**Background**

We supply wrist units to robot builders, who bolt them to the forearms of their own six-axis arms. These builders need a two-axis wrist (pitch and roll) for arms that handle 165 kg. They keep spare wrists and exchange them on the line, so both zeros must be found by eye.

**Goals**

- Payload 165 kg.
- Pitch: ±125°, 130°/s, 920 N·m.
- Roll: ±360°, 210°/s, 460 N·m.
- The pitch range must end on mechanical stops.
- Pitch zero readable to 0.2°, roll zero to 1°.
- 1,500 units a year, at no more than €6,000 each for parts and assembly.

**Constraints**

- Pitch axis to tool face: at most 245 mm.
- Size along the pitch axis: at most 330 mm. Across it, square to the forearm and at zero pitch: at most 265 mm.
- Mass: at most 90 kg.
- Tool face to ISO 9409-1-125: rim 160 h8, recess 80 H7, ten M10 threads and two 10 mm dowel holes on a 125 mm circle.
- The forearm has a 168 mm spigot, sixteen M8 screws on a 192 mm circle and one 8 mm dowel.
- The motors and brakes sit at the arm's elbow. Two concentric shafts with internal involute splines bring the drive, each with up to 4,000 rpm and 10 N·m. The outer has 36 teeth of module 1, engaged 85 to 106 mm inside the wrist's forearm face. The inner has 17 teeth of module 0.8, engaged at 46 to 64 mm.
- The arm's controller can correct a fixed coupling between the axes.
- Tool cables and hoses run outside the wrist.
- The wrist works in any attitude, in factory dust and splashes, at 0 to 45 °C. Lubricant must not leak onto the work.

**Design reasoning**

**1. What the payload asks of each axis**

165 kg weighs 1,620 N. The pitch torque allows the load's centre 920 / 1,620 = 0.57 m from the pitch axis, and the roll torque allows 0.28 m from the roll axis. Every 10 mm between pitch axis and tool face costs 16 N·m, so I keep that distance to 220 mm.

For stops and bolted torque joints I take five times the reducer's rating, as in an emergency stop.

**2. Reduce the speed after the corner**

The drive must turn 90° onto the pitch axis. With the reducer ahead of the corner, the bevels would carry 920 N·m at a 35 mm pitch radius, or 26 kN. With the reducer behind them, at 75% efficiency, they carry 920 / 141 / 0.75 = 8.7 N·m, or 250 N. Both reducers therefore sit on their output axes.

| | Pitch | Roll |
|---|---|---|
| Ratio | 141 | 101 |
| Input speed | 3,055 rpm | 3,535 rpm |
| Input torque at 75% assumed efficiency | 8.7 N·m | 6.1 N·m |
| Reducer rating | 1,078 N·m | 784 N·m |
| Needed | 920 N·m | 460 N·m |

Both are cycloidal units with preloaded angular-contact output bearings. Torque goes with disc width times the square of the pin circle. Half as much pitch torque again at the same width would take the pin circle from 174 to 174 × √1.5 = 213 mm and the flange from 238 to 277 mm, over the limit.

**3. Carry roll over the top of the column**

The shortest roll drive is a bevel on the pitch axis that meshes directly with one on the roll axis. Its shaft would sweep 250° through the fixed column and leave less than 110° of wall. Instead, the roll drive climbs inside the column, crosses to the fork through spur gears and comes down to the roll axis.

The two vertical shafts stand 120 mm apart. Two equal gears would be 120 mm across at the pitch line, reach 182 mm forward (the case ends at 176) and run at 22 m/s. A 25-35-25 tooth train of module 2 bridges the same distance at 9.3 m/s.

The train crosses the pitch joint, so the roll input must turn 101 × roll + 1 × pitch. The controller adds the second term.

**4. Close the fork with a separate plate**

The reducer carries the lower leg. The upper leg carries the idler, while the gear that drives it stands on the base, so a bearing on the column must hold their 60 mm centres. A thin 80 × 100 × 10 ball bearing does this and floats axially, because the reducer already locates the fork. A second bearing pair, spread over 48 mm like the reducer's, would bring the height to 294 − 10 + 48 = 332 mm, over the limit.

A one-piece fork couldn't be fitted: the reducer's pilot stands 5 mm into the lower leg, and only 0.5 mm separates column and collar. So the side plate is its own casting. Four M12 screws and two 10 mm dowels join it to the swing housing.

**5. Iron for the housings**

Aluminium would be lighter, but at a 40 K rise the 190 mm reducer pilot would open by about 190 × 12×10⁻⁶ × 40 = 0.09 mm against steel. Ductile iron follows steel, and the mass limit allows it.

At 1,500 a year and this cost aim, sand casting beats milling from solid. It asks for cored hollows, rounded seams, 3 mm of stock on most machined faces and 1.5° of draft on the side plate. The shallow gear cover needs no core, so it is gravity die-cast in A356 with 3° of draft.

**6. Two pinions, one inside the other**

The hollow pitch pinion runs in a 7909 and a 7908 bearing. The roll pinion runs inside it in two 7003s. Each cross shaft has two 7004s. All pairs stand back to back. The spacer between the inner rings is ground 0.005 mm shorter than the pair measures without play, so drawing up the nut preloads the pair.

Each bevel has a shim of 0.2 to 0.9 mm for its mounting distance. The front and rear cross shafts, their spacers and side gears are identical, which doubles those batches and serves the cost aim.

The gears are carburised 16MnCr5. The bevels have a 20° spiral that an end mill can cut, with crowned flanks.

**7. Bolted joints in an emergency stop**

At a friction of 0.12 and 70 kN for each M12 screw:

- **Carrier to side plate:** twelve screws at 66 mm radius grip 12 × 70 × 0.12 × 0.066 = 6.7 kN·m, against 5 × 1,078 = 5.4.
- **Reducer cases:** at 30 kN each, twelve M8 screws grip 4.8 kN·m at the pitch reducer, whose slotted pin takes the rest, and 4.5 at the roll reducer, against 3.9.
- **Side plate to leg:** all four screws stand on one side of the pitch axis. About their own centre, at a mean 39 mm, they grip only 4 × 70 × 0.12 × 0.039 = 1.3 kN·m. How the dowels and the support bearing share the rest must be worked out before release.
- **Tool flange:** three screws at 42 mm grip 1.06 kN·m against 5 × 784 = 3.9. Three 12 mm slotted pins could take it all at 25 kN each, and shear at 52. They give to the scatter of their holes, which solid pins wouldn't.

**8. Stops on the neck**

A steel block on each side of the neck stops the fork at 125.5°. The half degree, 1.4 mm at the block, keeps the cast buffer faces from cutting into the range. The force is 5,390 / 0.16 = 34 kN. The neck wall is 10 mm thick there and arched inside; I estimate 150 MPa, still to be tested.

**9. Two grease baths**

A lip seal on the rear cross shaft parts the pitch bath from the roll bath. The two input seals run at about 7.7 m/s and are FKM. Outside the reducers, the three fast lips run on hard, ground tracks and the slow column seal on its C45 cartridge, all with 20° lead-ins. The column screws stand in both baths, so sealant goes under their heads and on both faces of the shim.

**10. Zeros that a fitter can read**

A scale and vernier at the pitch seam read to 0.1°. Roll has a line on the tool flange's rim against 1° marks.

**Making**

- Base, swing housing, side plate: sand-cast, machined, painted.
- Tool flange: C45, turned, drilled, reamed, blackened.
- Gears and shafts: turned, teeth cut, carburised, superfinished, seats ground.
- Bearing cartridges: C45, turned, with both bearing seats ground in line.
- Seal sleeves: 100Cr6, hardened and ground.
- Shims: laser-cut. Gasket: die-cut.

**Bought**

Both reducers, bearings, seals, O-rings, nuts, keys, dowels, plugs, circlip, washer, centre cap and 12.9 screws. There are no cables or hoses inside.

**Assembly**

1. Build the roll pinion into the pitch pinion, both into the input cartridge, and screw that into the neck from the forearm side.
2. Key the pitch wheel to its reducer; screw the reducer under the base.
3. Screw the side plate loosely to the carrier.
4. Slide the swing housing over the column, start the leg screws, drive the dowels and tighten.
5. Lower the column cartridge through the support bearing, which centres the fork; then tighten the carrier screws.
6. Fit the front cartridge and idler.
7. Fit the roll reducer with its wheel, then the tool flange and cap.
8. Close the gear case; fit stops and scales; fill with grease, fit the plugs and run in. Then lock pitch at zero with its screw.

For service, the cover opens the spur train and both cross-shaft cartridges. The input cartridge comes out through the forearm face.

**Check against the brief**

- Payload and torques: missed for the emergency stop; at rated load, to be tested. The reducers are rated for more, 1,078 and 784 N·m, but gears and castings still need a load test. The roll rating is scaled from disc and pin sizes, so its supplier must confirm it.
- Speeds: met within the shafts' 4,000 rpm; heating to be tested.
- Drive torque: not shown. The shaft's 10 N·m is enough for pitch only above 920 / 141 / 10 = 65% efficiency; I assumed 75%, which must be measured, also at 0 °C.
- Pitch ±125°: range met; stops missed, as at ±125.5° they don't hold a full-speed impact. Roll ±360°: met, no stop.
- Zeros: met, 0.1° in pitch and 1° marks in roll.
- Pitch axis to tool face: met, 220 mm of 245.
- Along the pitch axis: met, 294 mm of 330. Across: met, 238 mm of 265.
- Mass: about 80 kg estimated; to be weighed.
- Forearm face: met, with a 168 mm recess, and sixteen screw holes and an 8 mm dowel hole on 192 mm.
- Splines: teeth, module and position match. The brief gives no pressure angle; I drew 20°, which the builders must confirm.
- Tool face: diameters and holes match. Three screw pockets break into the tool recess's wall and one flat into the rim, so neither is a full circle. Whether the builders' tools still seat on them is an open question to the builders.
- Attitude, dust, splashes, temperature and leaks: to be tested.
- Cost: not costed. Quotes for reducers, castings and gears, and assembly times, must be set against the €6,000 before release. Sand castings and the shared cross-shaft parts serve it.

**Trade-offs, and what must change before release**

The model still has the solid stop blocks and a fork without room for buffers, and its gears, shafts, keys and leg joint aren't yet worked out for the emergency stop.

- The stops are hard. Full payload at full speed carries about ½ × 165 × 0.57² × 2.27² = 138 J, which they can't absorb; the controller must brake first. Should it fail, the load could break through, so crushable buffers, sized for load and motor, must replace the solid blocks. These are only 4 mm thick where the fork strikes, and the neck has no wall to spare, so the fork must make room.
- Both reducers are built to this wrist's sizes, which ties the buyer to their supplier.
- Generated bevels would have a 35° spiral and be lapped in pairs. Noise of the milled ones is to be tested.
- The gears ahead of the reducers are sized for rated torque; a collision case is to be tested. The brakes sit at the elbow, so a broken tooth would drop the load: gears, shafts and keys must be worked out for the emergency stop, 5 × 1,078 / 141 = 38 N·m in pitch and 39 in roll, and enlarged where they fall short.
- Side plate and swing housing are reamed together and stay a pair.
- Off the arm, only friction holds the axes. A knock can then swing the fork onto a hand, so an M5 screw locks pitch at zero, through the side plate into the reducer's case at 100 mm radius. The whole wrist's weight at the forearm face would put 80 × 9.81 × 0.245 / 0.1 = 1,900 N on it, and it shears at about 10 kN. With the tool off, it goes in before the forearm screws come out, and stays until they are tight again. In use it is parked in a thread beside its hole; while that thread is empty, pitch mustn't be driven.

design.py (build123d, millimetres) builds the pieces and their assembly, and ends with product, the parts list, where each made piece names the folder of its shop programs. Its other words: bodies: what moves as one, the first standing still; joins: how the copies of a body hold; joints: a tree, each at 0 in the pose drawn; flexible: thin and springy; stops: copies that meet at the end of a range; couples: gears, screws, belts and cables; order: each copy with the way it comes from, and how far; show: about six seconds of the product at work; stands: false if it is held, hung or bolted down; mounted: what a wall, door or bench holds; part_of: the larger machine; carries: the load of its use; yearly: how many are made in a year; spec: the ratings, loads, sizes and flows of such a product; tools: tool points with their payload; tolerances: datums, sizes and fits that matter, by piece. Part 1 of 3:

FILE: design.py
import functools
import math
from types import SimpleNamespace as Sizes

from build123d import *


# ---------------------------------------------------------------- axes
AXIS_Z = 166  # forearm and roll axes above the side plate's outer face; the pitch axis is z
FOREARM_X = 245
TOOL_X = -220
PITCH_RANGE, ROLL_RANGE = 125, 360
STOP_ANGLE = PITCH_RANGE + 0.5  # the fork's cast buffer faces may stray without cutting the range
IDLER_X, FRONT_SHAFT_X = -60, -120
LEAD = 0.5  # lead-in chamfer
EDGE_BREAK = 0.3  # the programs take this off the cut edges that a hand meets
SEAL_CONE, O_RING_CONE, SPLINE_CONE = 20, 30, 30  # degrees of the lead-ins for lip seals, O-rings and splines
SHIM = 0.5  # chosen from 0.2 to 0.9 to set each bevel's mounting distance
STOCK = 3  # cast on for machining
FIT = 0.04  # taken off a pilot's diameter
PRESS = 0.03  # added to a pressed pin's diameter
BEARING_FIT = 0.01
RUBBER_PRESS = 0.2  # oversize of a rubber-covered seal or cap
THREAD_PITCH = {5: 0.8, 6: 1, 8: 1.25, 10: 1.5, 12: 1.75}
TAP_DRILL = {5: 4.2, 6: 5, 8: 6.8, 10: 8.5, 12: 10.2}
CLEARANCE = {5: 5.5, 6: 6.6, 8: 9, 12: 13.5}
COUNTERBORE = {5: 10, 6: 11, 12: 20}
PLUG_D, PLUG_PITCH, PLUG_HEAD_H, PLUG_SEAT_D, PLUG_SPOT_D = 10, 1, 4, 20, 16
TAPPED = {"input": 12, "disc, through": 26, "disc, blind": 16, "column": 15, "stop": 12.5, "outlet": 14,  # depths of the castings' threads
          "face, through": 22, "face, blind": 14.5, "leg": 24, "front": 9, "cover": 11.5}


def polar(radius, angles):
    return [(radius * math.cos(math.radians(a)), radius * math.sin(math.radians(a))) for a in angles]


def both_sides(points):
    """The points, then their mirror images across the first axis in reverse order."""
    return [*points, *((p[0], -p[1], *p[2:]) for p in reversed(points) if p[1])]


def stepped(start, *steps, bore=False):
    """Half section (r, z) of steps (diameter, end), with a lead-in on every open corner."""
    way, points = -1 if bore else 1, []
    for k, (d, end) in enumerate(steps):
        before, after = (not 0 <= i < len(steps) or way * (d - steps[i][0]) > 2 * LEAD for i in (k - 1, k + 1))
        points += [(d / 2 - way * LEAD, start), (d / 2, start + LEAD)] if before else [(d / 2, start)]
        points += [(d / 2, end - LEAD), (d / 2 - way * LEAD, end)] if after else [(d / 2, end)]
        start = end
    return points


def coned(points, corner, rise, angle):
    """The half section with a cone, so high and at that angle to the axis, in place of the lead-in at the corner (diameter, z)."""
    r, z = corner[0] / 2, corner[1]
    run = rise / math.tan(math.radians(angle))
    return [(r + (p[0] - r) * rise / LEAD, z + (p[1] - z) * run / LEAD) if math.isclose(math.dist(p[:2], (r, z)), LEAD) else p for p in points]


# ---------------------------------------------------------------- base housing
DISC_R, DISC_Z, DISC_RIM_Z, DISC_CROWN_Z = 119, 96, 117, 135
DISC_BOSS, DISC_BOSS_ROOF = [(40, 77.5), (88, 77.5, 12), (110, 57, 6), (115, 20)], [(80, 115), (50, 130, 20)]  # over the blind screws: plan, and roof (y, z)
DISC_BOSS_EDGE_R, DISC_BOSS_BLEND_R = 2, 4  # the pitch torque passes from the disc into the neck through this blend
COLUMN_R, COLUMN_TOP = 48, 217.5
NECK_R, NECK_DROP, NECK_RISE = 65, 19, (62, 118)  # the neck's back dips toward the column
NECK_FLATS = [(2, 47), (199, 51.5)]
CUFF_X, CUFF_R = 188, 71
FLANGE_X, FLANGE_R, FLANGE_FACED_R, FLANGE_STEP_X = 225, 104, 84, 222
FLANGE_RECESS_D, FLANGE_RECESS_DEPTH, MOUTH_R = 168, 5, 60
FLANGE_CIRCLE_R = 96
FLANGE_ANGLES = [k * 360 / 16 for k in range(16)]
FLANGE_HOLES = polar(FLANGE_CIRCLE_R, FLANGE_ANGLES)
FLANGE_DOWEL = polar(FLANGE_CIRCLE_R, [360 / 32])
DOWEL_D = 8
DISC_ROOM_R, ROOM_R, ROOM_TOP, NECK_ROOM, MOUTH_X = 86, 40.5, 205, (116, 84), 209  # cored
INPUT_SEAT_X, INPUT_BORE_X, INPUT_PILOT_D = 135, 112, 78
INPUT_FLANGE = (108, 79)
INPUT_SCREWS = both_sides([(44, 15), (-44, 15)])
COLUMN_ANGLES = range(30, 360, 60)
COLUMN_SCREWS = polar(32.5, COLUMN_ANGLES)
COLUMN_DOWEL, COLUMN_DOWEL_D, COLUMN_DOWEL_L, COLUMN_DOWEL_DEPTH = [(32.5, 0)], 5, 14, 7.5  # clocks cartridge and shim
CARTRIDGE_D = 50
DISC_CIRCLE_R, DISC_THROUGH_ANGLES = 111, range(60, 301, 30)
DISC_THROUGH = polar(DISC_CIRCLE_R, DISC_THROUGH_ANGLES)
DISC_BLIND = polar(DISC_CIRCLE_R, (-30, 0, 30))
DISC_DOWEL, DISC_DOWEL_DEPTH = polar(DISC_CIRCLE_R, [105]), 13  # as seen from the reducer
OUTLET_X, OUTLET_Y = 16, 46.5  # grease outlet on the far side

# ---------------------------------------------------------------- swing housing, cover, side plate
FACE_X, FACE_TOP, FACE_STOCK = -156, 265, 4
PLATE_R, PLATE_FLAT, PLATE_BACK_X, BUFFER_X = 116, 103, -137.5, -142
DOME = [(92, -135.5, 12), (62, -121, 80), (20, -106)]
LEG_W, LEG_X, LEG_KNEE, LEG_TOP = 150, -110, 63, (-142, 102)
BULGE, BULGE_Z = [(-150, 60), (-46, 0, 35)], 110
SWEEP = [(130, 0), (130, 127, 25), (60, 197)]  # room in which the base's disc turns
COLLAR_R, COLLAR_Z = 49.5, COLUMN_TOP + 0.5
FLARE = [(220, 44, 44, 2), (263, 82, 86, 2.7)]  # z, half length, half width, fullness
KEEL = [(262, 24), (238, 14, 8), (237, 0, 100)]
CASE_PLAN = [(-176, 0, 300), (-172, -77, 44), (69, -77, 54), (72, 0, 300)]
CASE_Z, CASE_CAMBER_R, CASE_TOP, CASE_WALL = 252, 1000, 281, 8
CASE_FLOOR, CASE_SEAT, CASE_SHELF, BEVEL_ROOM_R, BEVEL_ROOM_TOP = 262.5, 260, 273, 79, 218
GEAR_WELL = [(-149, 34, 12), (-128, 49, 12), (-30, 49, 12), (-14, 62, 12), (14, 62, 12), (60, 22, 20)]
SUPPORT_Z, COLUMN_SEAL_Z, COLLAR_BORE_D = 243, 231, 82
IDLER_PIN_D, IDLER_PIN_DEPTH, IDLER_SPOT_D = 12, 13, 17
FACE_CIRCLE_R = 104
FACE_THROUGH = both_sides(polar(FACE_CIRCLE_R, (45, 60, 120)))
FACE_BLIND = both_sides(polar(FACE_CIRCLE_R, (30, 135, 150)))
FACE_DOWEL, FACE_DOWEL_L, FACE_DOWEL_DEPTH = polar(FACE_CIRCLE_R, [142.5]), 19.5, 10  # keeps the roll zero, captive between two blind holes
DIAMOND_SHANK_D = DOWEL_D + 0.02  # p6 in H7, so that the pin cannot turn
DIAMOND_D, DIAMOND_LAND, DIAMOND_W = DOWEL_D - 0.06, 1.8, 6  # its head: the case's hole may lie 0.12 in or out, and is clocked within a minute of arc
GASKET, GASKET_SET = 1, 0.8
COVER_Z, COVER_H, COVER_WALL, COVER_EDGE_R, COVER_DRAFT = CASE_TOP + GASKET_SET, 12, 4, 7, 3
COVER_SCREWS = both_sides([(-149, 60), (-53, 60), (43, 60)])
COVER_PLUGS = [(-150, 0), *both_sides([(18, 38)])]
COVER_HOLLOW = [(-138.5, 48, 14), (-2, 48, 8), (8, 21, 10), (58, 21, 10)]
COVER_SINK, COVER_PLUG_SINK = 6.5, PLUG_HEAD_H
SIDE_H, SIDE_R, SIDE_END_W, SIDE_EDGE_R, SIDE_DRAFT, SIDE_SINK = 33, 105, 152, 11, 1.5, 14
SIDE_PILOT_D, SIDE_PILOT_H = 100, 5
SIDE_RECESS_D = SIDE_PILOT_D + 0.6  # the fork centres on its support bearing before the carrier's screws are tightened
LEG_SCREWS = both_sides([(-141, 19), (-138, 59)])
LEG_DOWELS, LEG_DOWEL_D, LEG_DOWEL_L, LEG_DOWEL_DEPTH = both_sides([(-141, 39)]), 10, 30, 16
LEG_PIN_D = LEG_DOWEL_D + 0.01  # m6 in H7, set in the leg with retaining compound
CARRIER_SCREWS = polar(66, [post + k for post in (60, 180, 300) for k in (-33, -11, 11, 33)])
# off the arm, a screw through the side plate into the pitch reducer's case locks pitch at zero; in use it is parked in a thread beside that hole
LOCK_HOLE, LOCK_PARK, LOCK_PARK_GRIP, LOCK_DEPTH = [(-100, 0)], [(-118, 0)], 10, 12

# ---------------------------------------------------------------- stops and scales
# the neck's wall is 10 thick under each block and arched inside: 150 MPa at the 34 kN of five times the reducer's rating
STOP_X, STOP_L, STOP_H, STOP_SEAT_Y, STOP_T, STOP_RAMP, STOP_SINK = 147, 54, 48, 52, 14, (25, 33), 7
STOP_PAD = round(-BUFFER_X * math.sin(math.radians(STOP_ANGLE)) + PLATE_FLAT * math.cos(math.radians(STOP_ANGLE)) - STOP_SEAT_Y, 1)
STOP_SCREWS = both_sides([(44, 15)])  # the far side has the same block
SCALE_R, SCALE_SPAN, SCALE_H, SCALE_T, SCALE_ANGLE = 104, 20, 10, 1, -47
SCALE_TICKS = {"main": [k * 1.0 for k in range(-6, 7)], "vernier": [k * 0.9 for k in range(-6, 7)]}  # degrees
LAND_H, LAND_RUN_OUT = 10.5, 6
ROLL_MARK_R, ROLL_MARK_W, ROLL_MARK_ANGLE, ROLL_MARK_TICKS = 81.5, 16, 180, range(-4, 5)  # under the tool flange, against a line on its rim
TICK_L, ZERO_TICK_L, TICK_W, TICK_DEPTH = 5, 8, 0.15, 0.3

# ---------------------------------------------------------------- tool flange: ISO 9409-1-125, rim 160 h8, recess 80 H7
TOOL_D, TOOL_H, TOOL_RECESS_D, TOOL_RECESS_DEPTH, TOOL_BORE_D = 160, 26, 80, 10, 40
TOOL_CIRCLE_R, TOOL_THREAD_DEPTH, TOOL_PIN_D, TOOL_PIN_DEPTH = 62.5, 16, 10, 12
TOOL_THREADS = polar(TOOL_CIRCLE_R, [a for a in range(0, 360, 30) if a % 180 != 90])
TOOL_PINS = polar(TOOL_CIRCLE_R, (90, 270))
TOOL_FLAT, TOOL_FLAT_DEPTH, TOOL_SINK, TOOL_CLOCK = 71, 15, 20, -15
TOOL_SCREWS = polar(42, [TOOL_CLOCK + 120 * k for k in range(3)])
TOOL_SCREW_HOLE, TOOL_LOCATOR = 13, polar(68, [TOOL_CLOCK])
# The pilot centres the flange, and the screws grip 1060 N m at 70 kN each. Three heavy slotted pins, one set in for clocking, give to the
# scatter of their holes; they take 25 kN each in a stop at five times the rating, and shear at 52
TOOL_DOWELS, TOOL_DOWEL_D, TOOL_DOWEL_L, TOOL_DOWEL_DEPTH = polar(54, (15, 135)) + polar(50, [255]), 12, 24, 13
TOOL_FLOOR, TOOL_RELIEF = TOOL_H - TOOL_RECESS_DEPTH, (82, 3)
TOOL_FLANGE = Sizes(outside=stepped(0, (TOOL_D, TOOL_H)), inside=stepped(0, (TOOL_BORE_D, TOOL_FLOOR), (TOOL_RECESS_D, TOOL_H), bore=True),
                    grooves=[(TOOL_RELIEF[0], TOOL_RECESS_D, TOOL_FLOOR, TOOL_FLOOR + TOOL_RELIEF[1])])
CAP_H = 7  # it stops on the carrier's pilot

# ---------------------------------------------------------------- reducers: z runs from the mounting face to the output
# Both are wrist units built to the robot maker's outside sizes, each with its input shaft in two ball bearings. Their ratings go with the
# discs' width times the square of the pin circle. The main bearings are preloaded back to back at 40 degrees: the roll pair's load centres
# lie 157 apart, so that the payload's 650 N m puts 4 kN on each, of 36 kN static capacity.
PITCH_RV = Sizes(ratio=141, pilot_d=190, back=-8, seat=9, flange=12, face=DISC_Z - SIDE_H, pin_circle_d=174, gearing=(6, 30), bearing=(160, 184, 12), seal=(170, 192, 10), seal_z=51,
                 shoulder=-14.5, stub_d=20, stub_l=27, key=(6, 20), screw=8, o_ring=(195, 3), input_bearing=(30, 47, 9), input_z=(-6, 30), sun=(41, 51), thread=(0, 24))
ROLL_RV = Sizes(ratio=101, pilot_d=170, back=-8, seat=8.5, flange=13, face=FACE_X - TOOL_X - TOOL_H, pin_circle_d=152, gearing=(2, 25), bearing=(134, 162, 10), seal=(166, 182, 6), seal_z=39,
                shoulder=-4.5, stub_d=14, stub_l=15, key=(5, 12), screw=5, o_ring=(175, 3), input_bearing=(25, 42, 9), input_z=(-4, 17), sun=(27, 33), thread=(16, 37))
RV_GREASE_CIRCLE_R, RV_GREASE_WAY_D, RV_GEAR_ROOM_R = 32, 8, 33  # grease passes from the first stage to the back along the crankshafts
ROLL_BARREL_R, ROLL_STEP_R, ROLL_RING_R, ROLL_RING, ROLL_FLAT = 92, 96.5, 94.5, (35, 48), 97
ROLL_RING_HOLES = polar(88, (57, 102, 147, 237, 282, 327))
ROLL_PLUG_D, ROLL_PLUG_L, ROLL_PLUG_Z, ROLL_PLUG_ANGLE, ROLL_PLUG_R = 8, 8, 26, 31, 93  # headless: it passes over the screw beside it
CARRIER_O_RING, TOOL_O_RING, INPUT_O_RING, COLUMN_O_RING = (103, 2.5), (48, 2.5), (74, 2.5), (47, 2)
GLAND_W, GLAND_H = 1.35, 0.8  # in cord diameters
O_RING_LEAD = {2: 0.7, 2.5: 1}  # by cord, rise of the lead-in cone of a bore that slides over the ring

# ---------------------------------------------------------------- gears, shafts and bearings: z runs from the bevels' common apex
# spiral mitre gears: 11 m/s in pitch at 130 deg/s (3055 rpm), 8 m/s in roll at 210 deg/s (3535 rpm); thrust is away from the apex both ways round
BEVEL_MODULE, BEVEL_PRESSURE_ANGLE, SPIRAL_ANGLE, BEVEL_THINNING, CROWN = 2.5, 25, 20, 0.08, 0.015  # crown: off each flank at toe and heel
BEVEL_TIP, BEVEL_FOOT, BEVEL_ROOT = 0.85, -0.7, -1.04  # in modules above the pitch cone; the root is fully rounded
RIGHT_HAND, LEFT_HAND = 1, -1
PITCH_BEVEL = Sizes(teeth=28, face=27.5, back=38.5)
ROLL_BEVEL = Sizes(teeth=18, face=16, back=26)
SPUR_MODULE, SIDE_TEETH, IDLER_TEETH, SPUR_THINNING = 2, 25, 35, 0.08
PRESSURE_ANGLE, DEDENDUM = 20, 1.25
SPUR_Z, SPUR_W, SPUR_HUB = 100, 14, 2
B7003, B7004, B7908, B7909, B6901, B6816 = (17, 35, 10), (20, 42, 12), (40, 62, 12), (45, 68, 12), (12, 24, 6), (80, 100, 10)
# Each bevel shaft runs in two angular-contact bearings back to back. Its nut slides the second inner ring up to a spacer,
# which is ground this much shorter than the pair measures without play, with its rings on their seats; the nut's squeeze adds the rest.
PRELOAD = 0.005
ROLL_NUT, CROSS_NUT, PITCH_NUT = (17, 28, 7, 1), (20, 32, 6, 1), (40, 58, 11, 1.5)  # thread, outside, width, pitch
INNER_SEAL, CROSS_SEAL, INPUT_SEAL, COLUMN_SEAL = (22, 32, 7), (26, 37, 7), (48, 68, 8), (80, 95, 8)
SEAL_LEAD = {22: 1.2, 26: 1.3, 48: 1.75, 80: 2.25}  # DIN 3760, rise of the track's lead-in cone
OUTER_BEARINGS, INNER_BEARINGS, CROSS_BEARINGS = (44, 88), (33, 69), (33, 86)
# the input seals run on hard sleeves ahead of the nuts, so that no lip passes a thread or a spline and a standard socket reaches each nut
OUTER_NUT_Z, INNER_NUT_Z, CROSS_NUT_Z = 115, 161, SPUR_Z + SPUR_W
INPUT_SEAL_Z, INNER_SEAL_Z, CROSS_SEAL_Z = 105, 83, 77
INPUT_SLEEVE_Z, INNER_SLEEVE_Z, INNER_SLEEVE_L = OUTER_BEARINGS[1] + B7908[2], INNER_BEARINGS[1] + B7003[2], 14
INPUT_SLEEVE_O_RING, INNER_SLEEVE_O_RING, SLEEVE_GLAND_Z, COLUMN_GLAND_Z = (37, 2), (14, 2), 7, 47.2
PITCH_THREAD_END, ROLL_THREAD_END = OUTER_NUT_Z + PITCH_NUT[2] + 2, INNER_NUT_Z + ROLL_NUT[2] + 2
CIRCLIP_Z = INNER_BEARINGS[0] - SHIM - 1.5  # DIN 472 35 x 1.5; its shim is chosen to leave the outer rings no play
CROSS_KEY, CROSS_KEY_Z = (6, 12), 105.5
KEY_SEAT = {5: 3, 6: 3.5}  # DIN 6885, depth in the shaft
KEY_WAY = {5: 2.3, 6: 2.8}  # DIN 6885, depth in the hub
PITCH_SPLINE = Sizes(module=1, teeth=36, start=139, end=160)  # 20 degree involute splines for the forearm's two shafts
ROLL_SPLINE = Sizes(module=0.8, teeth=17, start=181, end=199)


def journal(bearing, pressed=False):
    return bearing[0] + (BEARING_FIT if pressed else -BEARING_FIT)  # k5, g5


def housing_bore(bearing, pressed=False):
    return bearing[1] + (-BEARING_FIT if pressed else BEARING_FIT)  # M6 for a ring that turns, H6 for one that stands


def gland(o_ring, mouth, middle):
    """A shaft's groove for an O-ring."""
    return o_ring[0], mouth, middle - GLAND_W * o_ring[1] / 2, middle + GLAND_W * o_ring[1] / 2


def tip_d(module, teeth):
    return module * (teeth + 2)


def bevel_head(gear):
    """Half section of a mitre gear's blank: front face, tip cone, a land, back cone."""
    pitch_r, rise = BEVEL_MODULE * gear.teeth / 2, BEVEL_TIP * BEVEL_MODULE * math.sqrt(0.5)
    slope, land_r = (pitch_r + rise) / (pitch_r - rise), pitch_r + 1.3
    return [(gear.face * slope, gear.face), (land_r, land_r / slope), (land_r, 2 * pitch_r - land_r), (2 * pitch_r - gear.back, gear.back)]


def bevel_shaft(gear, *steps):
    return [*bevel_head(gear), (steps[0][0] / 2, gear.back, 1), *stepped(gear.back, *steps)[2:]]


def splined_shaft(gear, spline, *steps):
    """The spline's end is coned to below its root."""
    end = (tip_d(spline.module, spline.teeth), spline.end)
    return coned(bevel_shaft(gear, *steps, end), end, 2.5 * spline.module, SPLINE_CONE)


def bush(outside, inside):
    return Sizes(outside=stepped(0, *outside), inside=stepped(0, *inside, bore=True), grooves=[])


def seal_sleeve(seal, bearing, length, o_ring=None):
    sleeve = bush([(seal[0], length)], [(bearing[0] + FIT / 2, length)])
    sleeve.outside = coned(sleeve.outside, (seal[0], 0), SEAL_LEAD[seal[0]], SEAL_CONE)
    if o_ring:
        sleeve.inside = coned(sleeve.inside, (bearing[0] + FIT / 2, 0), O_RING_LEAD[o_ring[1]], O_RING_CONE)
    return sleeve


# grooves: diameter of the floor, diameter of the face that it is cut in, from, to
PITCH_SEAT_END, ROLL_SEAT_END, CROSS_SEAT_END = OUTER_BEARINGS[0] + B7909[2], INNER_BEARINGS[0] + B7003[2], CROSS_BEARINGS[0] + B7004[2]
PITCH_STEP_Z, PITCH_BORE_D = OUTER_BEARINGS[1] - 5, 27
PITCH_PINION = Sizes(
    outside=splined_shaft(PITCH_BEVEL, PITCH_SPLINE, (52, OUTER_BEARINGS[0]), (journal(B7909, True), PITCH_SEAT_END), (44.9, PITCH_STEP_Z), (journal(B7908), OUTER_NUT_Z),
                          (PITCH_NUT[0], PITCH_THREAD_END)),
    inside=stepped(PITCH_BEVEL.face, (housing_bore(B7003, True), INNER_SLEEVE_Z), (INNER_SEAL[1], INNER_SEAL_Z + INNER_SEAL[2]), (PITCH_BORE_D, PITCH_SPLINE.end), bore=True),
    grooves=[gland(INPUT_SLEEVE_O_RING, B7908[0], INPUT_SLEEVE_Z + SLEEVE_GLAND_Z), (37.7, PITCH_NUT[0], OUTER_NUT_Z - 2, OUTER_NUT_Z + 1),
             (33, tip_d(PITCH_SPLINE.module, PITCH_SPLINE.teeth), PITCH_THREAD_END, PITCH_SPLINE.start), (37, housing_bore(B7003, True), CIRCLIP_Z, CIRCLIP_Z + 1.6)])
ROLL_PINION = Sizes(
    outside=splined_shaft(ROLL_BEVEL, ROLL_SPLINE, (22, INNER_BEARINGS[0] - SHIM), (journal(B7003, True), ROLL_SEAT_END), (journal(B7003), INNER_NUT_Z), (ROLL_NUT[0], ROLL_THREAD_END)),
    inside=[], grooves=[gland(INNER_SLEEVE_O_RING, B7003[0], INNER_SLEEVE_Z + SLEEVE_GLAND_Z), (15.4, ROLL_NUT[0], INNER_NUT_Z - 2, INNER_NUT_Z + 0.5),
                        (11.2, tip_d(ROLL_SPLINE.module, ROLL_SPLINE.teeth), ROLL_THREAD_END, ROLL_SPLINE.start)])
CROSS_SHAFT = Sizes(
    outside=bevel_shaft(ROLL_BEVEL, (26, CROSS_BEARINGS[0]), (journal(B7004, True), CROSS_SEAT_END), (journal(B7004), CROSS_NUT_Z), (CROSS_NUT[0], 121)),
    inside=[], grooves=[(18.4, CROSS_NUT[0], CROSS_NUT_Z - 1, CROSS_NUT_Z + 1)])
PITCH_WHEEL_END, ROLL_WHEEL_END = 55, 31
PITCH_WHEEL = Sizes(outside=bevel_shaft(PITCH_BEVEL, (36, PITCH_WHEEL_END)), inside=stepped(PITCH_BEVEL.face, (PITCH_RV.stub_d, PITCH_WHEEL_END), bore=True), grooves=[])
ROLL_WHEEL = Sizes(outside=bevel_shaft(ROLL_BEVEL, (26, ROLL_WHEEL_END)), inside=stepped(ROLL_BEVEL.face, (ROLL_RV.stub_d, ROLL_WHEEL_END), bore=True), grooves=[])
SIDE_GEAR = Sizes(outside=stepped(-SPUR_HUB, (28, 0), (tip_d(SPUR_MODULE, SIDE_TEETH), SPUR_W)), inside=stepped(-SPUR_HUB, (B7004[0], SPUR_W), bore=True), grooves=[])
IDLER_GEAR = Sizes(
    outside=stepped(0, (tip_d(SPUR_MODULE, IDLER_TEETH), SPUR_W)),
    inside=stepped(0, (housing_bore(B6901, True), B6901[2]), (21, SPUR_W - B6901[2]), (housing_bore(B6901, True), SPUR_W), bore=True), grooves=[])
IDLER_LIFT = AXIS_Z + SPUR_Z - CASE_SEAT
IDLER_PIN_TOP, IDLER_PIN_THREAD = IDLER_LIFT + SPUR_W + 0.1, 13  # the end plate seats on the pin, and the inner rings float under it
IDLER_PIN = Sizes(outside=stepped(-IDLER_PIN_DEPTH, (IDLER_PIN_D + PRESS, 0), (15.5, IDLER_LIFT), (journal(B6901), IDLER_PIN_TOP)), inside=[], grooves=[])
INPUT_FLANGE_Z, COLUMN_FLANGE_Z, FRONT_FLANGE_Z = INPUT_SEAT_X + SHIM, COLUMN_TOP + SHIM - AXIS_Z, CASE_SEAT + SHIM - AXIS_Z
INPUT_END, CARTRIDGE_NOSE, CARTRIDGE_END, COLUMN_SINK = 145, 32, 99, 8
SUPPORT_JOURNAL_D, SUPPORT_FLOAT = B6816[0] - FIT / 2, 1.5  # g6: the reducer locates the fork along the pitch axis, and the support bearing floats
COLUMN_LIP_Z = SUPPORT_Z + B6816[2] + SUPPORT_FLOAT - AXIS_Z
FRONT_FLANGE, FRONT_SCREWS = (80, 54), both_sides([(31, 9), (-31, 9)])
INPUT_CARTRIDGE = Sizes(
    outside=stepped(43, (76, INPUT_BORE_X), (INPUT_PILOT_D - FIT, INPUT_FLANGE_Z), (INPUT_FLANGE[0] + 2, INPUT_END)),
    inside=stepped(43, (housing_bore(B7909), PITCH_SEAT_END), (63, PITCH_STEP_Z), (57, OUTER_BEARINGS[1]), (housing_bore(B7908), INPUT_SEAL_Z),
                   (INPUT_SEAL[1], INPUT_SEAL_Z + INPUT_SEAL[2] + 1), (70, INPUT_END), bore=True),
    grooves=[(INPUT_O_RING[0], INPUT_PILOT_D, 124, 127.4)])
COLUMN_CARTRIDGE = Sizes(
    outside=coned(stepped(CARTRIDGE_NOSE, (CARTRIDGE_D - FIT, COLUMN_FLANGE_Z), (SUPPORT_JOURNAL_D, COLUMN_LIP_Z), (86, CARTRIDGE_END)),
                  (SUPPORT_JOURNAL_D, COLUMN_FLANGE_Z), SEAL_LEAD[COLUMN_SEAL[0]], SEAL_CONE),
    inside=stepped(CARTRIDGE_NOSE, (housing_bore(B7004), CROSS_SEAT_END), (34, CROSS_SEAL_Z), (CROSS_SEAL[1], CROSS_BEARINGS[1]), (housing_bore(B7004), CARTRIDGE_END), bore=True),
    grooves=[gland(COLUMN_O_RING, CARTRIDGE_D, COLUMN_GLAND_Z)])
FRONT_CARTRIDGE = Sizes(
    outside=stepped(CARTRIDGE_NOSE, (CARTRIDGE_D - FIT, FRONT_FLANGE_Z), (FRONT_FLANGE[0] + 2, CARTRIDGE_END)),
    inside=stepped(CARTRIDGE_NOSE, (housing_bore(B7004), CROSS_SEAT_END), (37, CROSS_BEARINGS[1]), (housing_bore(B7004), CARTRIDGE_END), bore=True), grooves=[])
PITCH_SPAN, ROLL_SPAN, CROSS_SPAN = OUTER_BEARINGS[1] - PITCH_SEAT_END, INNER_BEARINGS[1] - ROLL_SEAT_END, CROSS_BEARINGS[1] - CROSS_SEAT_END
REAR_SPACER_L = INNER_NUT_Z - INNER_SLEEVE_Z - INNER_SLEEVE_L
SPACERS = {
    "Pitch pinion spacer": bush([(51, PITCH_SPAN - 1.5), (47, PITCH_SPAN - PRELOAD)], [(45.2, PITCH_SPAN - 4), (40.2, PITCH_SPAN - PRELOAD)]),
    "Roll pinion inner spacer": bush([(22, 8), (29, ROLL_SPAN - 8), (22, ROLL_SPAN - PRELOAD)], [(17.2, ROLL_SPAN - PRELOAD)]),  # its collar centres it until the shaft comes
    "Roll pinion outer spacer": bush([(34.8, ROLL_SPAN)], [(30, ROLL_SPAN)]),
    "Roll pinion rear spacer": bush([(23, REAR_SPACER_L)], [(18, REAR_SPACER_L - 20), (17.2, REAR_SPACER_L)]),
    "Cross shaft spacer": seal_sleeve(CROSS_SEAL, B7004, CROSS_SPAN - PRELOAD),
    "Input seal sleeve": seal_sleeve(INPUT_SEAL, B7908, OUTER_NUT_Z - INPUT_SLEEVE_Z, INPUT_SLEEVE_O_RING),
    "Inner seal sleeve": seal_sleeve(INNER_SEAL, B7003, INNER_SLEEVE_L, INNER_SLEEVE_O_RING)}
WHEEL_SHIM_D, COLUMN_SHIM_D, PINION_SHIM_D, CIRCLIP_SHIM = 26, 76, 22, (34.8, 29.7)
END_PLATE_T = 3
END_PLATE = Sizes(outside=stepped(0, (19, END_PLATE_T)), inside=[], grooves=[])
LARGE_WASHER = (8.4, 23, 4)

# ---------------------------------------------------------------- frames
FOREARM = Plane((0, 0, AXIS_Z), x_dir=(0, 0, 1), z_dir=(1, 0, 0))
PITCH_MOUNT = Plane((0, 0, DISC_Z), x_dir=(1, 0, 0), z_dir=(0, 0, -1))
ROLL_MOUNT = Plane((FACE_X, 0, AXIS_Z), x_dir=(0, 0, 1), z_dir=(-1, 0, 0))
REAR_SHAFT = Plane((0, 0, AXIS_Z), x_dir=(1, 0, 0), z_dir=(0, 0, 1))
FRONT_SHAFT = Plane((FRONT_SHAFT_X, 0, AXIS_Z), x_dir=(1, 0, 0), z_dir=(0, 0, 1))
FRONT_SEAT = Plane((FRONT_SHAFT_X, 0, AXIS_Z), x_dir=(0, 1, 0), z_dir=(0, 0, 1))
IDLER = Plane((IDLER_X, 0, AXIS_Z + SPUR_Z), x_dir=(1, 0, 0), z_dir=(0, 0, 1))
STOP_SEATS = [Plane((STOP_X, side * STOP_SEAT_Y, AXIS_Z), x_dir=(1, 0, 0), z_dir=(0, side, 0)) for side in (-1, 1)]
OUTLET = Plane((OUTLET_X, OUTLET_Y, AXIS_Z), x_dir=(1, 0, 0), z_dir=(0, 1, 0))
ROLL_PLUG = Plane((*polar(ROLL_PLUG_R, [ROLL_PLUG_ANGLE])[0], ROLL_PLUG_Z), x_dir=(0, 0, 1), z_dir=(*polar(1, [ROLL_PLUG_ANGLE])[0], 0))
ROLL_MARK = Plane((*polar(ROLL_MARK_R, [ROLL_MARK_ANGLE])[0], ROLL_RING[1]), x_dir=(*polar(1, [ROLL_MARK_ANGLE])[0], 0), z_dir=(0, 0, 1))
TOOL_LINE = Plane((*polar(TOOL_D / 2, [ROLL_MARK_ANGLE])[0], 0), x_dir=ROLL_MARK.y_dir, z_dir=ROLL_MARK.x_dir)
CENTRE = [(0, 0)]


def above(z):
    return Plane.XY.offset(z)


def below(z):
    return Plane((0, 0, z), x_dir=(1, 0, 0), z_dir=(0, 0, -1))


# ---------------------------------------------------------------- sketches and features
def outline(corners):
    """A polygon; a third number rounds that corner."""
    with BuildSketch() as sketch:
        Polygon(*[c[:2] for c in corners], align=None)
        for c in corners:
            if len(c) > 2:
                fillet(sketch.vertices().sort_by_distance((*c[:2], 0))[0], c[2])
    face = sketch.face()
    return face if face.normal_at().Z > 0 else -face


def oblong(length, width):
    with BuildSketch() as sketch:
        SlotOverall(length, width)
    return sketch.face()


def revolved(section, plane=Plane.XY):
    """A half section (r, z) turned about the plane's normal."""
    with BuildPart() as body:
        revolve(Plane(plane.origin, x_dir=-plane.x_dir, z_dir=plane.y_dir) * outline(section), Axis(plane.origin, plane.z_dir))
    return body.part


def turned(sizes):
    """A turned blank with its bore and grooves."""
    inside = sizes.inside or [(0, sizes.outside[0][1]), (0, sizes.outside[-1][1])]
    with BuildPart() as blank:
        revolve(Plane.XZ * outline([*sizes.outside, *reversed(inside)]), Axis.Z)
        for floor, mouth, start, end in sizes.grooves:
            revolve(Plane.XZ * outline([(floor / 2, start), (mouth / 2, start), (mouth / 2, end), (floor / 2, end)]), Axis.Z, mode=Mode.SUBTRACT)
    return blank.part


def holes(plane, points, d, depth):
    with Locations(*[plane.location * Pos(p) for p in points]):
        Cylinder(d / 2, depth, align=(Align.CENTER, Align.CENTER, Align.MAX), mode=Mode.SUBTRACT)


def drilled_depth(size, depth):
    return depth + 2 * THREAD_PITCH[size]


def tapped(plane, points, size, depth):
    holes(plane, points, size, depth)
    holes(plane, points, TAP_DRILL[size], drilled_depth(size, depth))


def seat(plane, d, depth, lead=LEAD, angle=45):
    """A bore with its lead-in."""
    add(revolved([(0, 0), (d / 2 + lead, 0), (d / 2, -lead / math.tan(math.radians(angle))), (d / 2, -depth), (0, -depth)], plane), mode=Mode.SUBTRACT)


def blend(casting, shape, radius, where=lambda middle: True, mode=Mode.ADD):
    """Adds or cuts a shape and rounds the seam."""
    before = casting.part
    add(shape, mode=mode)
    fillet([e for e in new_edges(before, shape, combined=casting.part) if where(e.center())], radius)


def involute(radius, base):
    angle = math.acos(min(base / radius, 1))
    return math.tan(angle) - angle


def gap_flank(module, teeth, thinning, dedendum):
    """(radius, half angle of the gap) up an involute flank, from its foot to just past the tip."""
    pitch_r = module * teeth / 2
    base = pitch_r * math.cos(math.radians(PRESSURE_ANGLE))
    foot, top = max(base, pitch_r - dedendum * module), pitch_r + 1.3 * module
    at_base = (math.pi * module / 2 + thinning) / (2 * pitch_r) - involute(pitch_r, base)
    return [(r, at_base + involute(r, base)) for r in (foot + (top - foot) * (k / 6) ** 1.5 for k in range(7))]


def gap_section(root, flank):
    """The gap between two teeth, from its flank and a corner of its root."""
    with BuildSketch() as sketch:
        with BuildLine():
            for side in (1, -1):
                Spline(*[(x, side * y) for x, y in flank])
            foot = both_sides([flank[0], root] if math.dist(flank[0], root) > 0.05 else [flank[0]])
            Polyline(*foot)
            Line(*both_sides([flank[-1]]))
        make_face()
    return sketch.face()


def spur_teeth(module, teeth, start, end):
    flank = gap_flank(module, teeth, SPUR_THINNING, DEDENDUM)
    root, *flank = [(r * math.cos(a), r * math.sin(a)) for r, a in [(module * (teeth / 2 - DEDENDUM), flank[0][1]), *flank]]
    gap = extrude(above(start) * gap_section(root, flank), end - start, dir=(0, 0, 1), mode=Mode.PRIVATE)
    with PolarLocations(0, teeth, start_angle=180 / teeth):
        add(gap, mode=Mode.SUBTRACT)


def spherical_involute(slope):
    base = math.asin(math.sqrt(0.5) * math.cos(math.radians(BEVEL_PRESSURE_ANGLE)))
    return math.acos(math.cos(slope) / math.cos(base)) / math.sin(base) - math.acos(math.tan(base) / math.tan(slope))


def spiral_turn(hand, size):
    return hand * math.sqrt(2) * math.tan(math.radians(SPIRAL_ANGLE)) * math.log(size)


def middle_size(gear):
    return 0.5 + gear.face / (BEVEL_MODULE * gear.teeth)


def crowning(gear, size):
    return CROWN * ((size - middle_size(gear)) / (1 - middle_size(gear))) ** 2


def bevel_wall(gear, hand, size):
    """Flank, root and flank of the gap whose heel lies on +X, square to the pitch cone at size times the cone distance."""
    pitch_r = BEVEL_MODULE * gear.teeth / 2
    cone, half_gap = pitch_r * math.sqrt(2), (math.pi * BEVEL_MODULE / 4 + BEVEL_THINNING / 2 + crowning(gear, size)) / pitch_r

    def ray(slope, turn, reach):
        turn += spiral_turn(hand, reach)
        return Vector(math.sin(slope) * math.cos(turn), math.sin(slope) * math.sin(turn), math.cos(slope))

    def spot(height, side):
        slope, reach = math.pi / 4 + math.atan(height * BEVEL_MODULE / cone), size
        turn = side and side * (half_gap + spherical_involute(slope) - spherical_involute(math.pi / 4))
        for _ in range(3):
            way = ray(slope, turn, reach)
            reach = size / way.dot(ray(math.pi / 4, 0, size))
        return way * (reach * cone)

    heights = [BEVEL_FOOT + (BEVEL_TIP + 0.2 - BEVEL_FOOT) * k / 3 for k in range(4)]
    down, up = (Edge.make_spline([spot(h, side) for h in heights[::side]], parameters=[0, 1, 2, 3]) for side in (-1, 1))
    return Wire([down, Edge.make_three_point_arc(down @ 1, spot(BEVEL_ROOT, 0), up @ 0), up])


def bevel_teeth(gear, hand, first_gap):
    # a 20 degree spiral that an end mill reaches, superfinished after hardening, where a generator would cut 35 and lap the pairs
    walls = [bevel_wall(gear, hand, size) for size in (0.6, 0.75, 0.9, 1.05)]
    gap = loft([Face(Wire([*wall.edges(), Edge.make_line(wall @ 1, wall @ 0)])) for wall in walls], mode=Mode.PRIVATE)
    with PolarLocations(0, gear.teeth, start_angle=first_gap * 360 / gear.teeth):
        add(gap, mode=Mode.SUBTRACT)


def key_floor(shaft_d, key, z):
    return Plane((shaft_d / 2 - KEY_SEAT[key[0]], 0, z), x_dir=(0, 0, 1), z_dir=(1, 0, 0))


def keyway(bore_d, width, start, end):
    with Locations((0, 0, start)):
        Box(bore_d / 2 + KEY_WAY[width], width, end - start, align=(Align.MIN, Align.CENTER, Align.MIN), mode=Mode.SUBTRACT)


# ---------------------------------------------------------------- base housing
def disc_boss():
    with BuildPart() as boss:
        extrude(above(SIDE_H) * outline(both_sides(DISC_BOSS)), DISC_CROWN_Z - SIDE_H)
        roof = [(DISC_BOSS_ROOF[0][0], SIDE_H), *DISC_BOSS_ROOF]
        extrude(Plane.YZ * outline([*roof, *((-y, *rest) for y, *rest in reversed(roof))]), DISC_R, mode=Mode.INTERSECT)
        walls = [f for f in boss.faces() if abs(f.normal_at().Z) < 0.01 and f.center().X > DISC_BOSS[0][0] + 1]
        fillet([e for f in walls for e in f.edges() if e.bounding_box().min.Z > DISC_Z + 1], DISC_BOSS_EDGE_R)
    return boss.part


@functools.cache
def base_skin():
    with BuildPart() as skin:
        for x in range(-10, 211, 10):
            t = min(max((x - NECK_RISE[0]) / (NECK_RISE[1] - NECK_RISE[0]), 0), 1)
            with BuildSketch(Plane((x, 0, AXIS_Z - NECK_DROP * (1 - t * t * (3 - 2 * t))), x_dir=(0, 1, 0), z_dir=(1, 0, 0))):
                Circle(NECK_R)
        loft()
        extrude(outline(both_sides(NECK_FLATS)), 2 * AXIS_Z, mode=Mode.INTERSECT)
        flats = [f for f in skin.faces().filter_by(GeomType.PLANE) if abs(f.normal_at().Y) > 0.9]
        fillet([e for f in flats for e in f.edges().sort_by(SortBy.LENGTH)[-2:]], 7)
        Box(2 * COLUMN_R + 14, 2 * DISC_R, 2 * DISC_RIM_Z, mode=Mode.SUBTRACT)
        blend(skin, revolved([(0, SIDE_H), (DISC_R, SIDE_H), (DISC_R, DISC_RIM_Z, 3), (COLUMN_R, DISC_CROWN_Z, 12), (COLUMN_R, COLUMN_TOP + 10), (0, COLUMN_TOP + 10)]), 10)
        blend(skin, disc_boss(), DISC_BOSS_BLEND_R, lambda p: p.Z > SIDE_H + 1)
        holes(above(COLUMN_TOP + 10), CENTRE, 2 * COLUMN_R + 10, 10)
        split(bisect_by=above(DISC_Z))
        blend(skin, revolved([(0, CUFF_X - 7), (40, CUFF_X - 7), (CUFF_R, CUFF_X, 8), (CUFF_R, FLANGE_STEP_X - 0.5, 6), (FLANGE_FACED_R, FLANGE_STEP_X), (FLANGE_FACED_R, FLANGE_X),
                              (FLANGE_R, FLANGE_X), (FLANGE_R, FOREARM_X - LEAD), (FLANGE_R - LEAD, FOREARM_X), (0, FOREARM_X)], FOREARM), 6)
        for plane in STOP_SEATS:
            extrude(plane * stop_pocket(), -STOCK)
    return skin.part


@functools.cache
def base_room():
    """The cored hollow of column, disc and neck."""
    with BuildPart() as neck:
        extrude(FOREARM.offset(INPUT_SEAT_X + STOCK) * oblong(*NECK_ROOM), FLANGE_X - INPUT_SEAT_X)
        fillet(neck.faces().sort_by(Axis.X)[0].edges(), 3)
    with BuildPart() as room:
        add(revolved([(0, DISC_Z - 1), (DISC_ROOM_R, DISC_Z - 1), (DISC_ROOM_R, 113, 6), (ROOM_R, 126, 6), (ROOM_R, ROOM_TOP, 3), (0, ROOM_TOP)]))
        add(revolved([(0, 0), (ROOM_R - 0.3, 0), (ROOM_R - 0.3, INPUT_BORE_X, 3), (INPUT_PILOT_D / 2 - STOCK, INPUT_BORE_X), (INPUT_PILOT_D / 2 - STOCK, MOUTH_X - 4),
                      (MOUTH_R, MOUTH_X, 6), (MOUTH_R, FOREARM_X + 1), (0, FOREARM_X + 1)], FOREARM))
        add(neck.part)
        extrude(above(DISC_Z) * outline(both_sides([(0, 27), (72, 20, 15)])), AXIS_Z - DISC_Z)
        with Locations((0, 0, ROOM_TOP)):
            Cylinder(CARTRIDGE_D / 2 - STOCK, 2 * (COLUMN_TOP + 1 - ROOM_TOP))
    return room.part


def stop_pocket():
    return outline(both_sides([(-2, STOP_H / 2 + 2, 5.5), (STOP_L + 2, STOP_H / 2 + 2, 5.5)]))


def make_base_housing():
    with BuildPart() as housing:
        add(base_skin())
        add(base_room(), mode=Mode.SUBTRACT)
        # forearm face
        face = FOREARM.offset(FOREARM_X)
        seat(face, FLANGE_RECESS_D, FLANGE_RECESS_DEPTH)
        holes(face, FLANGE_HOLES, CLEARANCE[8], FOREARM_X - FLANGE_X)
        holes(face, FLANGE_DOWEL, DOWEL_D, FOREARM_X - FLANGE_X)
        # seat of the input cartridge
        shoulder = FOREARM.offset(INPUT_SEAT_X)
        extrude(shoulder * oblong(INPUT_FLANGE[0] + 2, INPUT_FLANGE[1] + 2), 10, mode=Mode.SUBTRACT)
        seat(shoulder, INPUT_PILOT_D, INPUT_SEAT_X - INPUT_BORE_X + STOCK, O_RING_LEAD[INPUT_O_RING[1]], O_RING_CONE)
        tapped(shoulder, INPUT_SCREWS, 6, TAPPED["input"])
        # seat of the pitch reducer
        seat(PITCH_MOUNT, PITCH_RV.pilot_d, PITCH_RV.seat)
        holes(PITCH_MOUNT, DISC_THROUGH, 8, TAPPED["disc, through"])
        tapped(PITCH_MOUNT, DISC_BLIND, 8, TAPPED["disc, blind"])
        holes(PITCH_MOUNT, DISC_DOWEL, DOWEL_D, DISC_DOWEL_DEPTH)
        holes(PITCH_MOUNT, DISC_DOWEL, CLEARANCE[5], TAPPED["disc, through"])
        # seat of the column cartridge
        seat(above(COLUMN_TOP), CARTRIDGE_D, 20, O_RING_LEAD[COLUMN_O_RING[1]], O_RING_CONE)
        holes(above(COLUMN_TOP), COLUMN_SCREWS, 6, TAPPED["column"])
        holes(above(COLUMN_TOP), COLUMN_DOWEL, COLUMN_DOWEL_D, COLUMN_DOWEL_DEPTH)
        for plane in STOP_SEATS:
            extrude(plane * stop_pocket(), CUFF_R, mode=Mode.SUBTRACT)
            holes(plane, STOP_SCREWS, 5, TAPPED["stop"])
        holes(OUTLET.offset(5), CENTRE, PLUG_SPOT_D, 5)
        holes(OUTLET, CENTRE, PLUG_D, TAPPED["outlet"])
    return housing.part


# ---------------------------------------------------------------- swing housing
def case_plan(inset=0):
    with BuildSketch() as sketch:
        add(outline(both_sides(CASE_PLAN)))
        if inset:
            offset(amount=-inset)
    return sketch.face()


def case_opening():
    """Inside of the gear case's rim, with a boss at each screw."""
    with BuildSketch() as sketch:
        add(case_plan(CASE_WALL))
        for x, y in COVER_SCREWS:
            with Locations((x, y + math.copysign(10, y))):
                SlotCenterToCenter(20, 18, rotation=90, mode=Mode.SUBTRACT)
        fillet([v for v in sketch.vertices() if is_corner(sketch.face(), v)], 3)
    return sketch.face()


def is_corner(face, vertex):
    a, b = [e.tangent_at(end) for e in face.edges() for end in (0, 1) if (e @ end - Vector(vertex)).length < 1e-4]
    return a.cross(b).length > 0.05


def flare_section(z, a, b, fullness):
    turns = [math.pi + k * math.pi / 12 for k in range(24)]
    radii = [(abs(math.cos(t) / a) ** fullness + abs(math.sin(t) / b) ** fullness) ** (-1 / fullness) for t in turns]
    return Face(Wire([Edge.make_spline([(r * math.cos(t), r * math.sin(t), z) for r, t in zip(radii, turns)], periodic=True, parameters=list(range(25)))]))


def case_slab(start, end, width):
    """The gear case's cambered underside, which gives it draft."""
    with BuildPart() as slab:
        with BuildSketch(Plane.YZ.offset(start)):
            with Locations((0, CASE_Z + CASE_CAMBER_R)):
                Circle(CASE_CAMBER_R)
            Rectangle(width, 2 * CASE_TOP, mode=Mode.INTERSECT)
        extrude(amount=end - start)
    return slab.part


def sweep_room(more=0):
    return revolved([(0, 0), *((r + more, z + more * 0.4, *rest) for r, z, *rest in SWEEP), (0, SWEEP[-1][1])])


@functools.cache
def swing_skin():
    front, foot = FACE_X - FACE_STOCK, SIDE_H - FACE_STOCK
    with BuildPart() as case:
        loft([flare_section(*row) for row in FLARE], ruled=True)
        blend(case, revolved([(0, COLLAR_Z), (COLLAR_R, COLLAR_Z), (COLLAR_R, 240), (0, 240)]), 10)
        blend(case, case_slab(-240, 140, 300), 6)
        extrude(case_plan(), CASE_TOP + 1, mode=Mode.INTERSECT)
        walls = [f for f in case.faces() if abs(f.normal_at().Z) < 0.01 and f.center().Z > CASE_Z]
        fillet([e for f in walls for e in f.edges() if e.bounding_box().max.Z < CASE_SHELF], 5)
        keel = extrude(Plane((FRONT_SHAFT_X, 0, 0), x_dir=(0, 0, 1), z_dir=(1, 0, 0)) * outline(both_sides(KEEL)), 90, mode=Mode.PRIVATE)
        blend(case, keel, 4, lambda p: p.X > FRONT_SHAFT_X + 1)
    with BuildPart() as leg:
        extrude(Plane.XZ * outline([(front, foot), (LEG_X, foot), (LEG_X, LEG_KNEE, 12), LEG_TOP, (front, LEG_TOP[1])]), LEG_W / 2, both=True)
        fillet([e for e in leg.edges() if abs(e.center().Y) > LEG_W / 2 - 1 and e.center().X > LEG_TOP[0] and e.center().Z > foot + 1], 4)
    with BuildPart() as bulge:
        extrude(above(BULGE_Z) * outline(both_sides(BULGE)), FACE_TOP - 2 - BULGE_Z)
        fillet([e for e in bulge.edges().group_by(Axis.Z)[0] if e.center().X > BULGE[0][0] + 1], 25)
    with BuildPart() as skin:
        add(revolved([(0, front), (PLATE_R, front), (PLATE_R, PLATE_BACK_X, 4), *DOME, (0, DOME[-1][1])], FOREARM))
        # the bevel behind each flat meets a stop block squarely
        bevel_end = (BUFFER_X - 80 * math.cos(math.radians(PITCH_RANGE)), PLATE_FLAT - 80 * math.sin(math.radians(PITCH_RANGE)))
        extrude(outline(both_sides([(front - 1, PLATE_FLAT), (BUFFER_X, PLATE_FLAT, 3), bevel_end])), FACE_TOP - 2, mode=Mode.INTERSECT)
        blend(skin, leg.part, 5, lambda p: p.X > front + 0.1)
        blend(skin, bulge.part, 8, lambda p: p.Z < FACE_TOP - 3)
        blend(skin, sweep_room(), 3, lambda p: p.Z > foot + 1, Mode.SUBTRACT)
        blend(skin, case_slab(BUFFER_X + 2, IDLER_X, 2 * 66), 4, lambda p: p.X > PLATE_BACK_X and p.Z < CASE_Z + 2.1)
        add(case.part)
    return skin.part

@functools.cache
def swing_room():
    """The cored gear case and bevel room."""
    with BuildPart() as bevels:
        add(revolved([(0, FACE_X - FACE_STOCK - 1), (BEVEL_ROOM_R, FACE_X - FACE_STOCK - 1), (BEVEL_ROOM_R, -139, 6), (48, -122, 60), (0, -112)], FOREARM))
        add(revolved([(0, -32), (30, -32), (30, 60), (0, 60)], FRONT_SHAFT))
        add(sweep_room(CASE_WALL), mode=Mode.SUBTRACT)
        split(bisect_by=above(BEVEL_ROOM_TOP), keep=Keep.BOTTOM)
    with BuildPart() as room:
        extrude(above(CASE_SHELF) * case_opening(), CASE_TOP + 1 - CASE_SHELF)
        fillet(room.faces().sort_by(Axis.Z)[0].edges(), 2.5)
        extrude(above(CASE_FLOOR) * outline(both_sides(GEAR_WELL)), CASE_TOP - CASE_FLOOR)
        fillet(room.faces().sort_by(Axis.Z)[0].edges(), 3)
        with Locations((0, 0, COLLAR_Z - 1)):
            Cylinder(COLLAR_BORE_D / 2 - STOCK, CASE_TOP - COLLAR_Z, align=(Align.CENTER, Align.CENTER, Align.MIN))
        with Locations((FRONT_SHAFT_X, 0, BEVEL_ROOM_TOP - 1)):
            Cylinder(CARTRIDGE_D / 2 - STOCK, CASE_TOP - BEVEL_ROOM_TOP, align=(Align.CENTER, Align.CENTER, Align.MIN))
        add(bevels.part)
    return room.part


def make_swing_housing():
    with BuildPart() as housing:
        add(swing_skin())
        add(swing_room(), mode=Mode.SUBTRACT)
        # seat of the roll reducer
        with Locations((FACE_X, 0, FACE_TOP)):
            Box(40, 2 * PLATE_R, FACE_TOP, align=(Align.MAX, Align.CENTER, Align.MAX), mode=Mode.SUBTRACT)
        seat(ROLL_MOUNT, ROLL_RV.pilot_d, ROLL_RV.seat)
        tapped(ROLL_MOUNT, FACE_THROUGH, 8, TAPPED["face, through"])
        tapped(ROLL_MOUNT, FACE_BLIND, 8, TAPPED["face, blind"])
        holes(ROLL_MOUNT, FACE_DOWEL, DOWEL_D, FACE_DOWEL_DEPTH)
        # foot of the leg
        split(bisect_by=above(SIDE_H))
        tapped(below(SIDE_H), LEG_SCREWS, 12, TAPPED["leg"])
        holes(below(SIDE_H), LEG_DOWELS, LEG_DOWEL_D, LEG_DOWEL_DEPTH)
        # support bearing and seal
        seat(above(CASE_FLOOR), housing_bore(B6816, True), CASE_FLOOR - SUPPORT_Z)
        seat(above(SUPPORT_Z), COLUMN_SEAL[1], SUPPORT_Z - COLUMN_SEAL_Z)
        holes(above(COLUMN_SEAL_Z), CENTRE, COLLAR_BORE_D, COLUMN_SEAL_Z - COLLAR_Z)
        # front cartridge and idler pin
        floor = FRONT_SEAT.offset(CASE_SEAT - AXIS_Z)
        extrude(floor * oblong(FRONT_FLANGE[0] + 2, FRONT_FLANGE[1] + 2), 10, mode=Mode.SUBTRACT)
        seat(floor, CARTRIDGE_D, CASE_SEAT - BEVEL_ROOM_TOP + 1)
        tapped(floor, FRONT_SCREWS, 5, TAPPED["front"])
        holes(above(CASE_FLOOR), [(IDLER_X, 0)], IDLER_SPOT_D, CASE_FLOOR - CASE_SEAT)
        holes(above(CASE_SEAT), [(IDLER_X, 0)], IDLER_PIN_D, IDLER_PIN_DEPTH + 1)
        tapped(above(CASE_TOP), COVER_SCREWS, 6, TAPPED["cover"])
    return housing.part


def side_plan():
    """A round end under the reducer, with tangents to the leg."""
    reach = math.hypot(FACE_X, SIDE_END_W / 2)
    touch = math.degrees(math.atan2(SIDE_END_W / 2, FACE_X) - math.acos(SIDE_R / reach))
    with BuildSketch() as sketch:
        with BuildLine():
            arc = CenterArc((0, 0), SIDE_R, -touch, 2 * touch)
            Polyline(arc @ 1, (FACE_X, SIDE_END_W / 2), (FACE_X, -SIDE_END_W / 2), arc @ 0)
        make_face()
        fillet(sketch.vertices().group_by(Axis.X)[0], SIDE_EDGE_R + 2)
    return sketch.face()


def side_casting(stock=0):
    with BuildPart() as plate:
        extrude(above(SIDE_H + stock) * side_plan(), -SIDE_H - stock)
        draft([f for f in plate.faces() if abs(f.normal_at().Z) < 0.1], below(SIDE_H), SIDE_DRAFT)
        fillet(plate.faces().sort_by(Axis.Z)[0].edges(), SIDE_EDGE_R)
    return plate.part


def make_side_plate():
    with BuildPart() as plate:
        add(side_casting())
        seat(above(SIDE_H), SIDE_RECESS_D, SIDE_PILOT_H + 1)
        holes(above(SIDE_H), CARRIER_SCREWS + LEG_SCREWS, CLEARANCE[12], SIDE_H)
        holes(below(0), CARRIER_SCREWS + LEG_SCREWS + CENTRE, COUNTERBORE[12], SIDE_SINK)
        holes(above(SIDE_H), LEG_DOWELS, LEG_DOWEL_D, SIDE_H)
        holes(below(0), LEG_DOWELS, COUNTERBORE[6], SIDE_SINK)
        holes(above(SIDE_H), CENTRE, PLUG_D, SIDE_H)
        # pitch lock, and the thread that parks its screw
        holes(above(SIDE_H), LOCK_HOLE, CLEARANCE[5], SIDE_H)
        holes(above(SIDE_H), LOCK_PARK, 5, SIDE_H)
        holes(below(0), LOCK_PARK, CLEARANCE[5], SIDE_H - LOCK_PARK_GRIP)
        holes(below(0), LOCK_HOLE + LOCK_PARK, COUNTERBORE[5], SIDE_SINK)
        # land for the vernier
        with BuildSketch(above(SIDE_H)):
            with BuildLine(mode=Mode.PRIVATE):
                path = CenterArc((0, 0), SCALE_R + LAND_RUN_OUT, SCALE_ANGLE - SCALE_SPAN / 2, SCALE_SPAN)
            SlotArc(path, 2 * LAND_RUN_OUT)
        extrude(amount=-LAND_H, mode=Mode.SUBTRACT)
    return plate.part


def cover_casting(stock=0):
    with BuildPart() as hollow:
        extrude(above(-stock) * outline(both_sides(COVER_HOLLOW)), COVER_H - COVER_WALL + stock)
        draft([f for f in hollow.faces() if abs(f.normal_at().Z) < 0.1], Plane.XY, COVER_DRAFT)
        fillet(hollow.faces().sort_by(Axis.Z)[-1].edges(), 2)
    with BuildPart() as cover:
        extrude(above(-stock) * case_plan(), COVER_H + stock)
        draft([f for f in cover.faces() if abs(f.normal_at().Z) < 0.1], Plane.XY, COVER_DRAFT)
        fillet(cover.faces().sort_by(Axis.Z)[-1].edges(), COVER_EDGE_R)
        add(hollow.part, mode=Mode.SUBTRACT)
    return cover.part


def make_gear_cover():
    with BuildPart() as cover:
        add(cover_casting())
        holes(above(COVER_H), COVER_SCREWS, CLEARANCE[6], COVER_H)
        holes(above(COVER_H), COVER_SCREWS, COUNTERBORE[6], COVER_SINK)
        holes(above(COVER_H), COVER_PLUGS, PLUG_D, COVER_H)
        holes(above(COVER_H), COVER_PLUGS, PLUG_SEAT_D, COVER_PLUG_SINK)
    return cover.part


def make_cover_gasket():
    with BuildPart() as gasket:
        with BuildSketch():
            add(case_plan())
            add(case_opening(), mode=Mode.SUBTRACT)
            with Locations(*COVER_SCREWS):
                Circle(CLEARANCE[6] / 2, mode=Mode.SUBTRACT)
        extrude(amount=GASKET)
    return gasket.part


# ---------------------------------------------------------------- outside fittings
def make_tool_flange():
    with BuildPart() as flange:
        add(turned(TOOL_FLANGE))
        face = above(TOOL_H)
        tapped(face, TOOL_THREADS, 10, TOOL_THREAD_DEPTH)
        holes(face, TOOL_PINS, TOOL_PIN_D, TOOL_PIN_DEPTH)
        with Locations(*[(x, y, TOOL_H) for x, y in TOOL_THREADS + TOOL_PINS]):
            Cone(4.8, 5.8, 1, align=(Align.CENTER, Align.CENTER, Align.MAX), mode=Mode.SUBTRACT)
        holes(face, TOOL_LOCATOR, DOWEL_D, TOOL_PIN_DEPTH)
        for point in TOOL_DOWELS:
            seat(Plane(point, z_dir=(0, 0, -1)), TOOL_DOWEL_D, TOOL_DOWEL_DEPTH)
        holes(face, TOOL_SCREWS, TOOL_SCREW_HOLE, TOOL_H)
        holes(face, TOOL_SCREWS, COUNTERBORE[12], TOOL_SINK)
        with Locations((0, TOOL_FLAT, TOOL_H)):
            Box(TOOL_D, TOOL_D, TOOL_FLAT_DEPTH, align=(Align.CENTER, Align.MIN, Align.MAX), mode=Mode.SUBTRACT)
        # zero line
        with BuildSketch(Plane(TOOL_LINE.origin, x_dir=TOOL_LINE.z_dir, z_dir=(0, 0, 1))):
            add(outline(both_sides([(-TICK_DEPTH, 0), (TICK_DEPTH, 2 * TICK_DEPTH)])))
        extrude(amount=TOOL_H, mode=Mode.SUBTRACT)
    return flange.part


STOP_PROFILE = [(0, 0), (STOP_L, 0), (STOP_L, STOP_T, 1.5), (STOP_RAMP[1], STOP_T, 4), (STOP_RAMP[0], STOP_PAD, 7), (0, STOP_PAD, 2)]
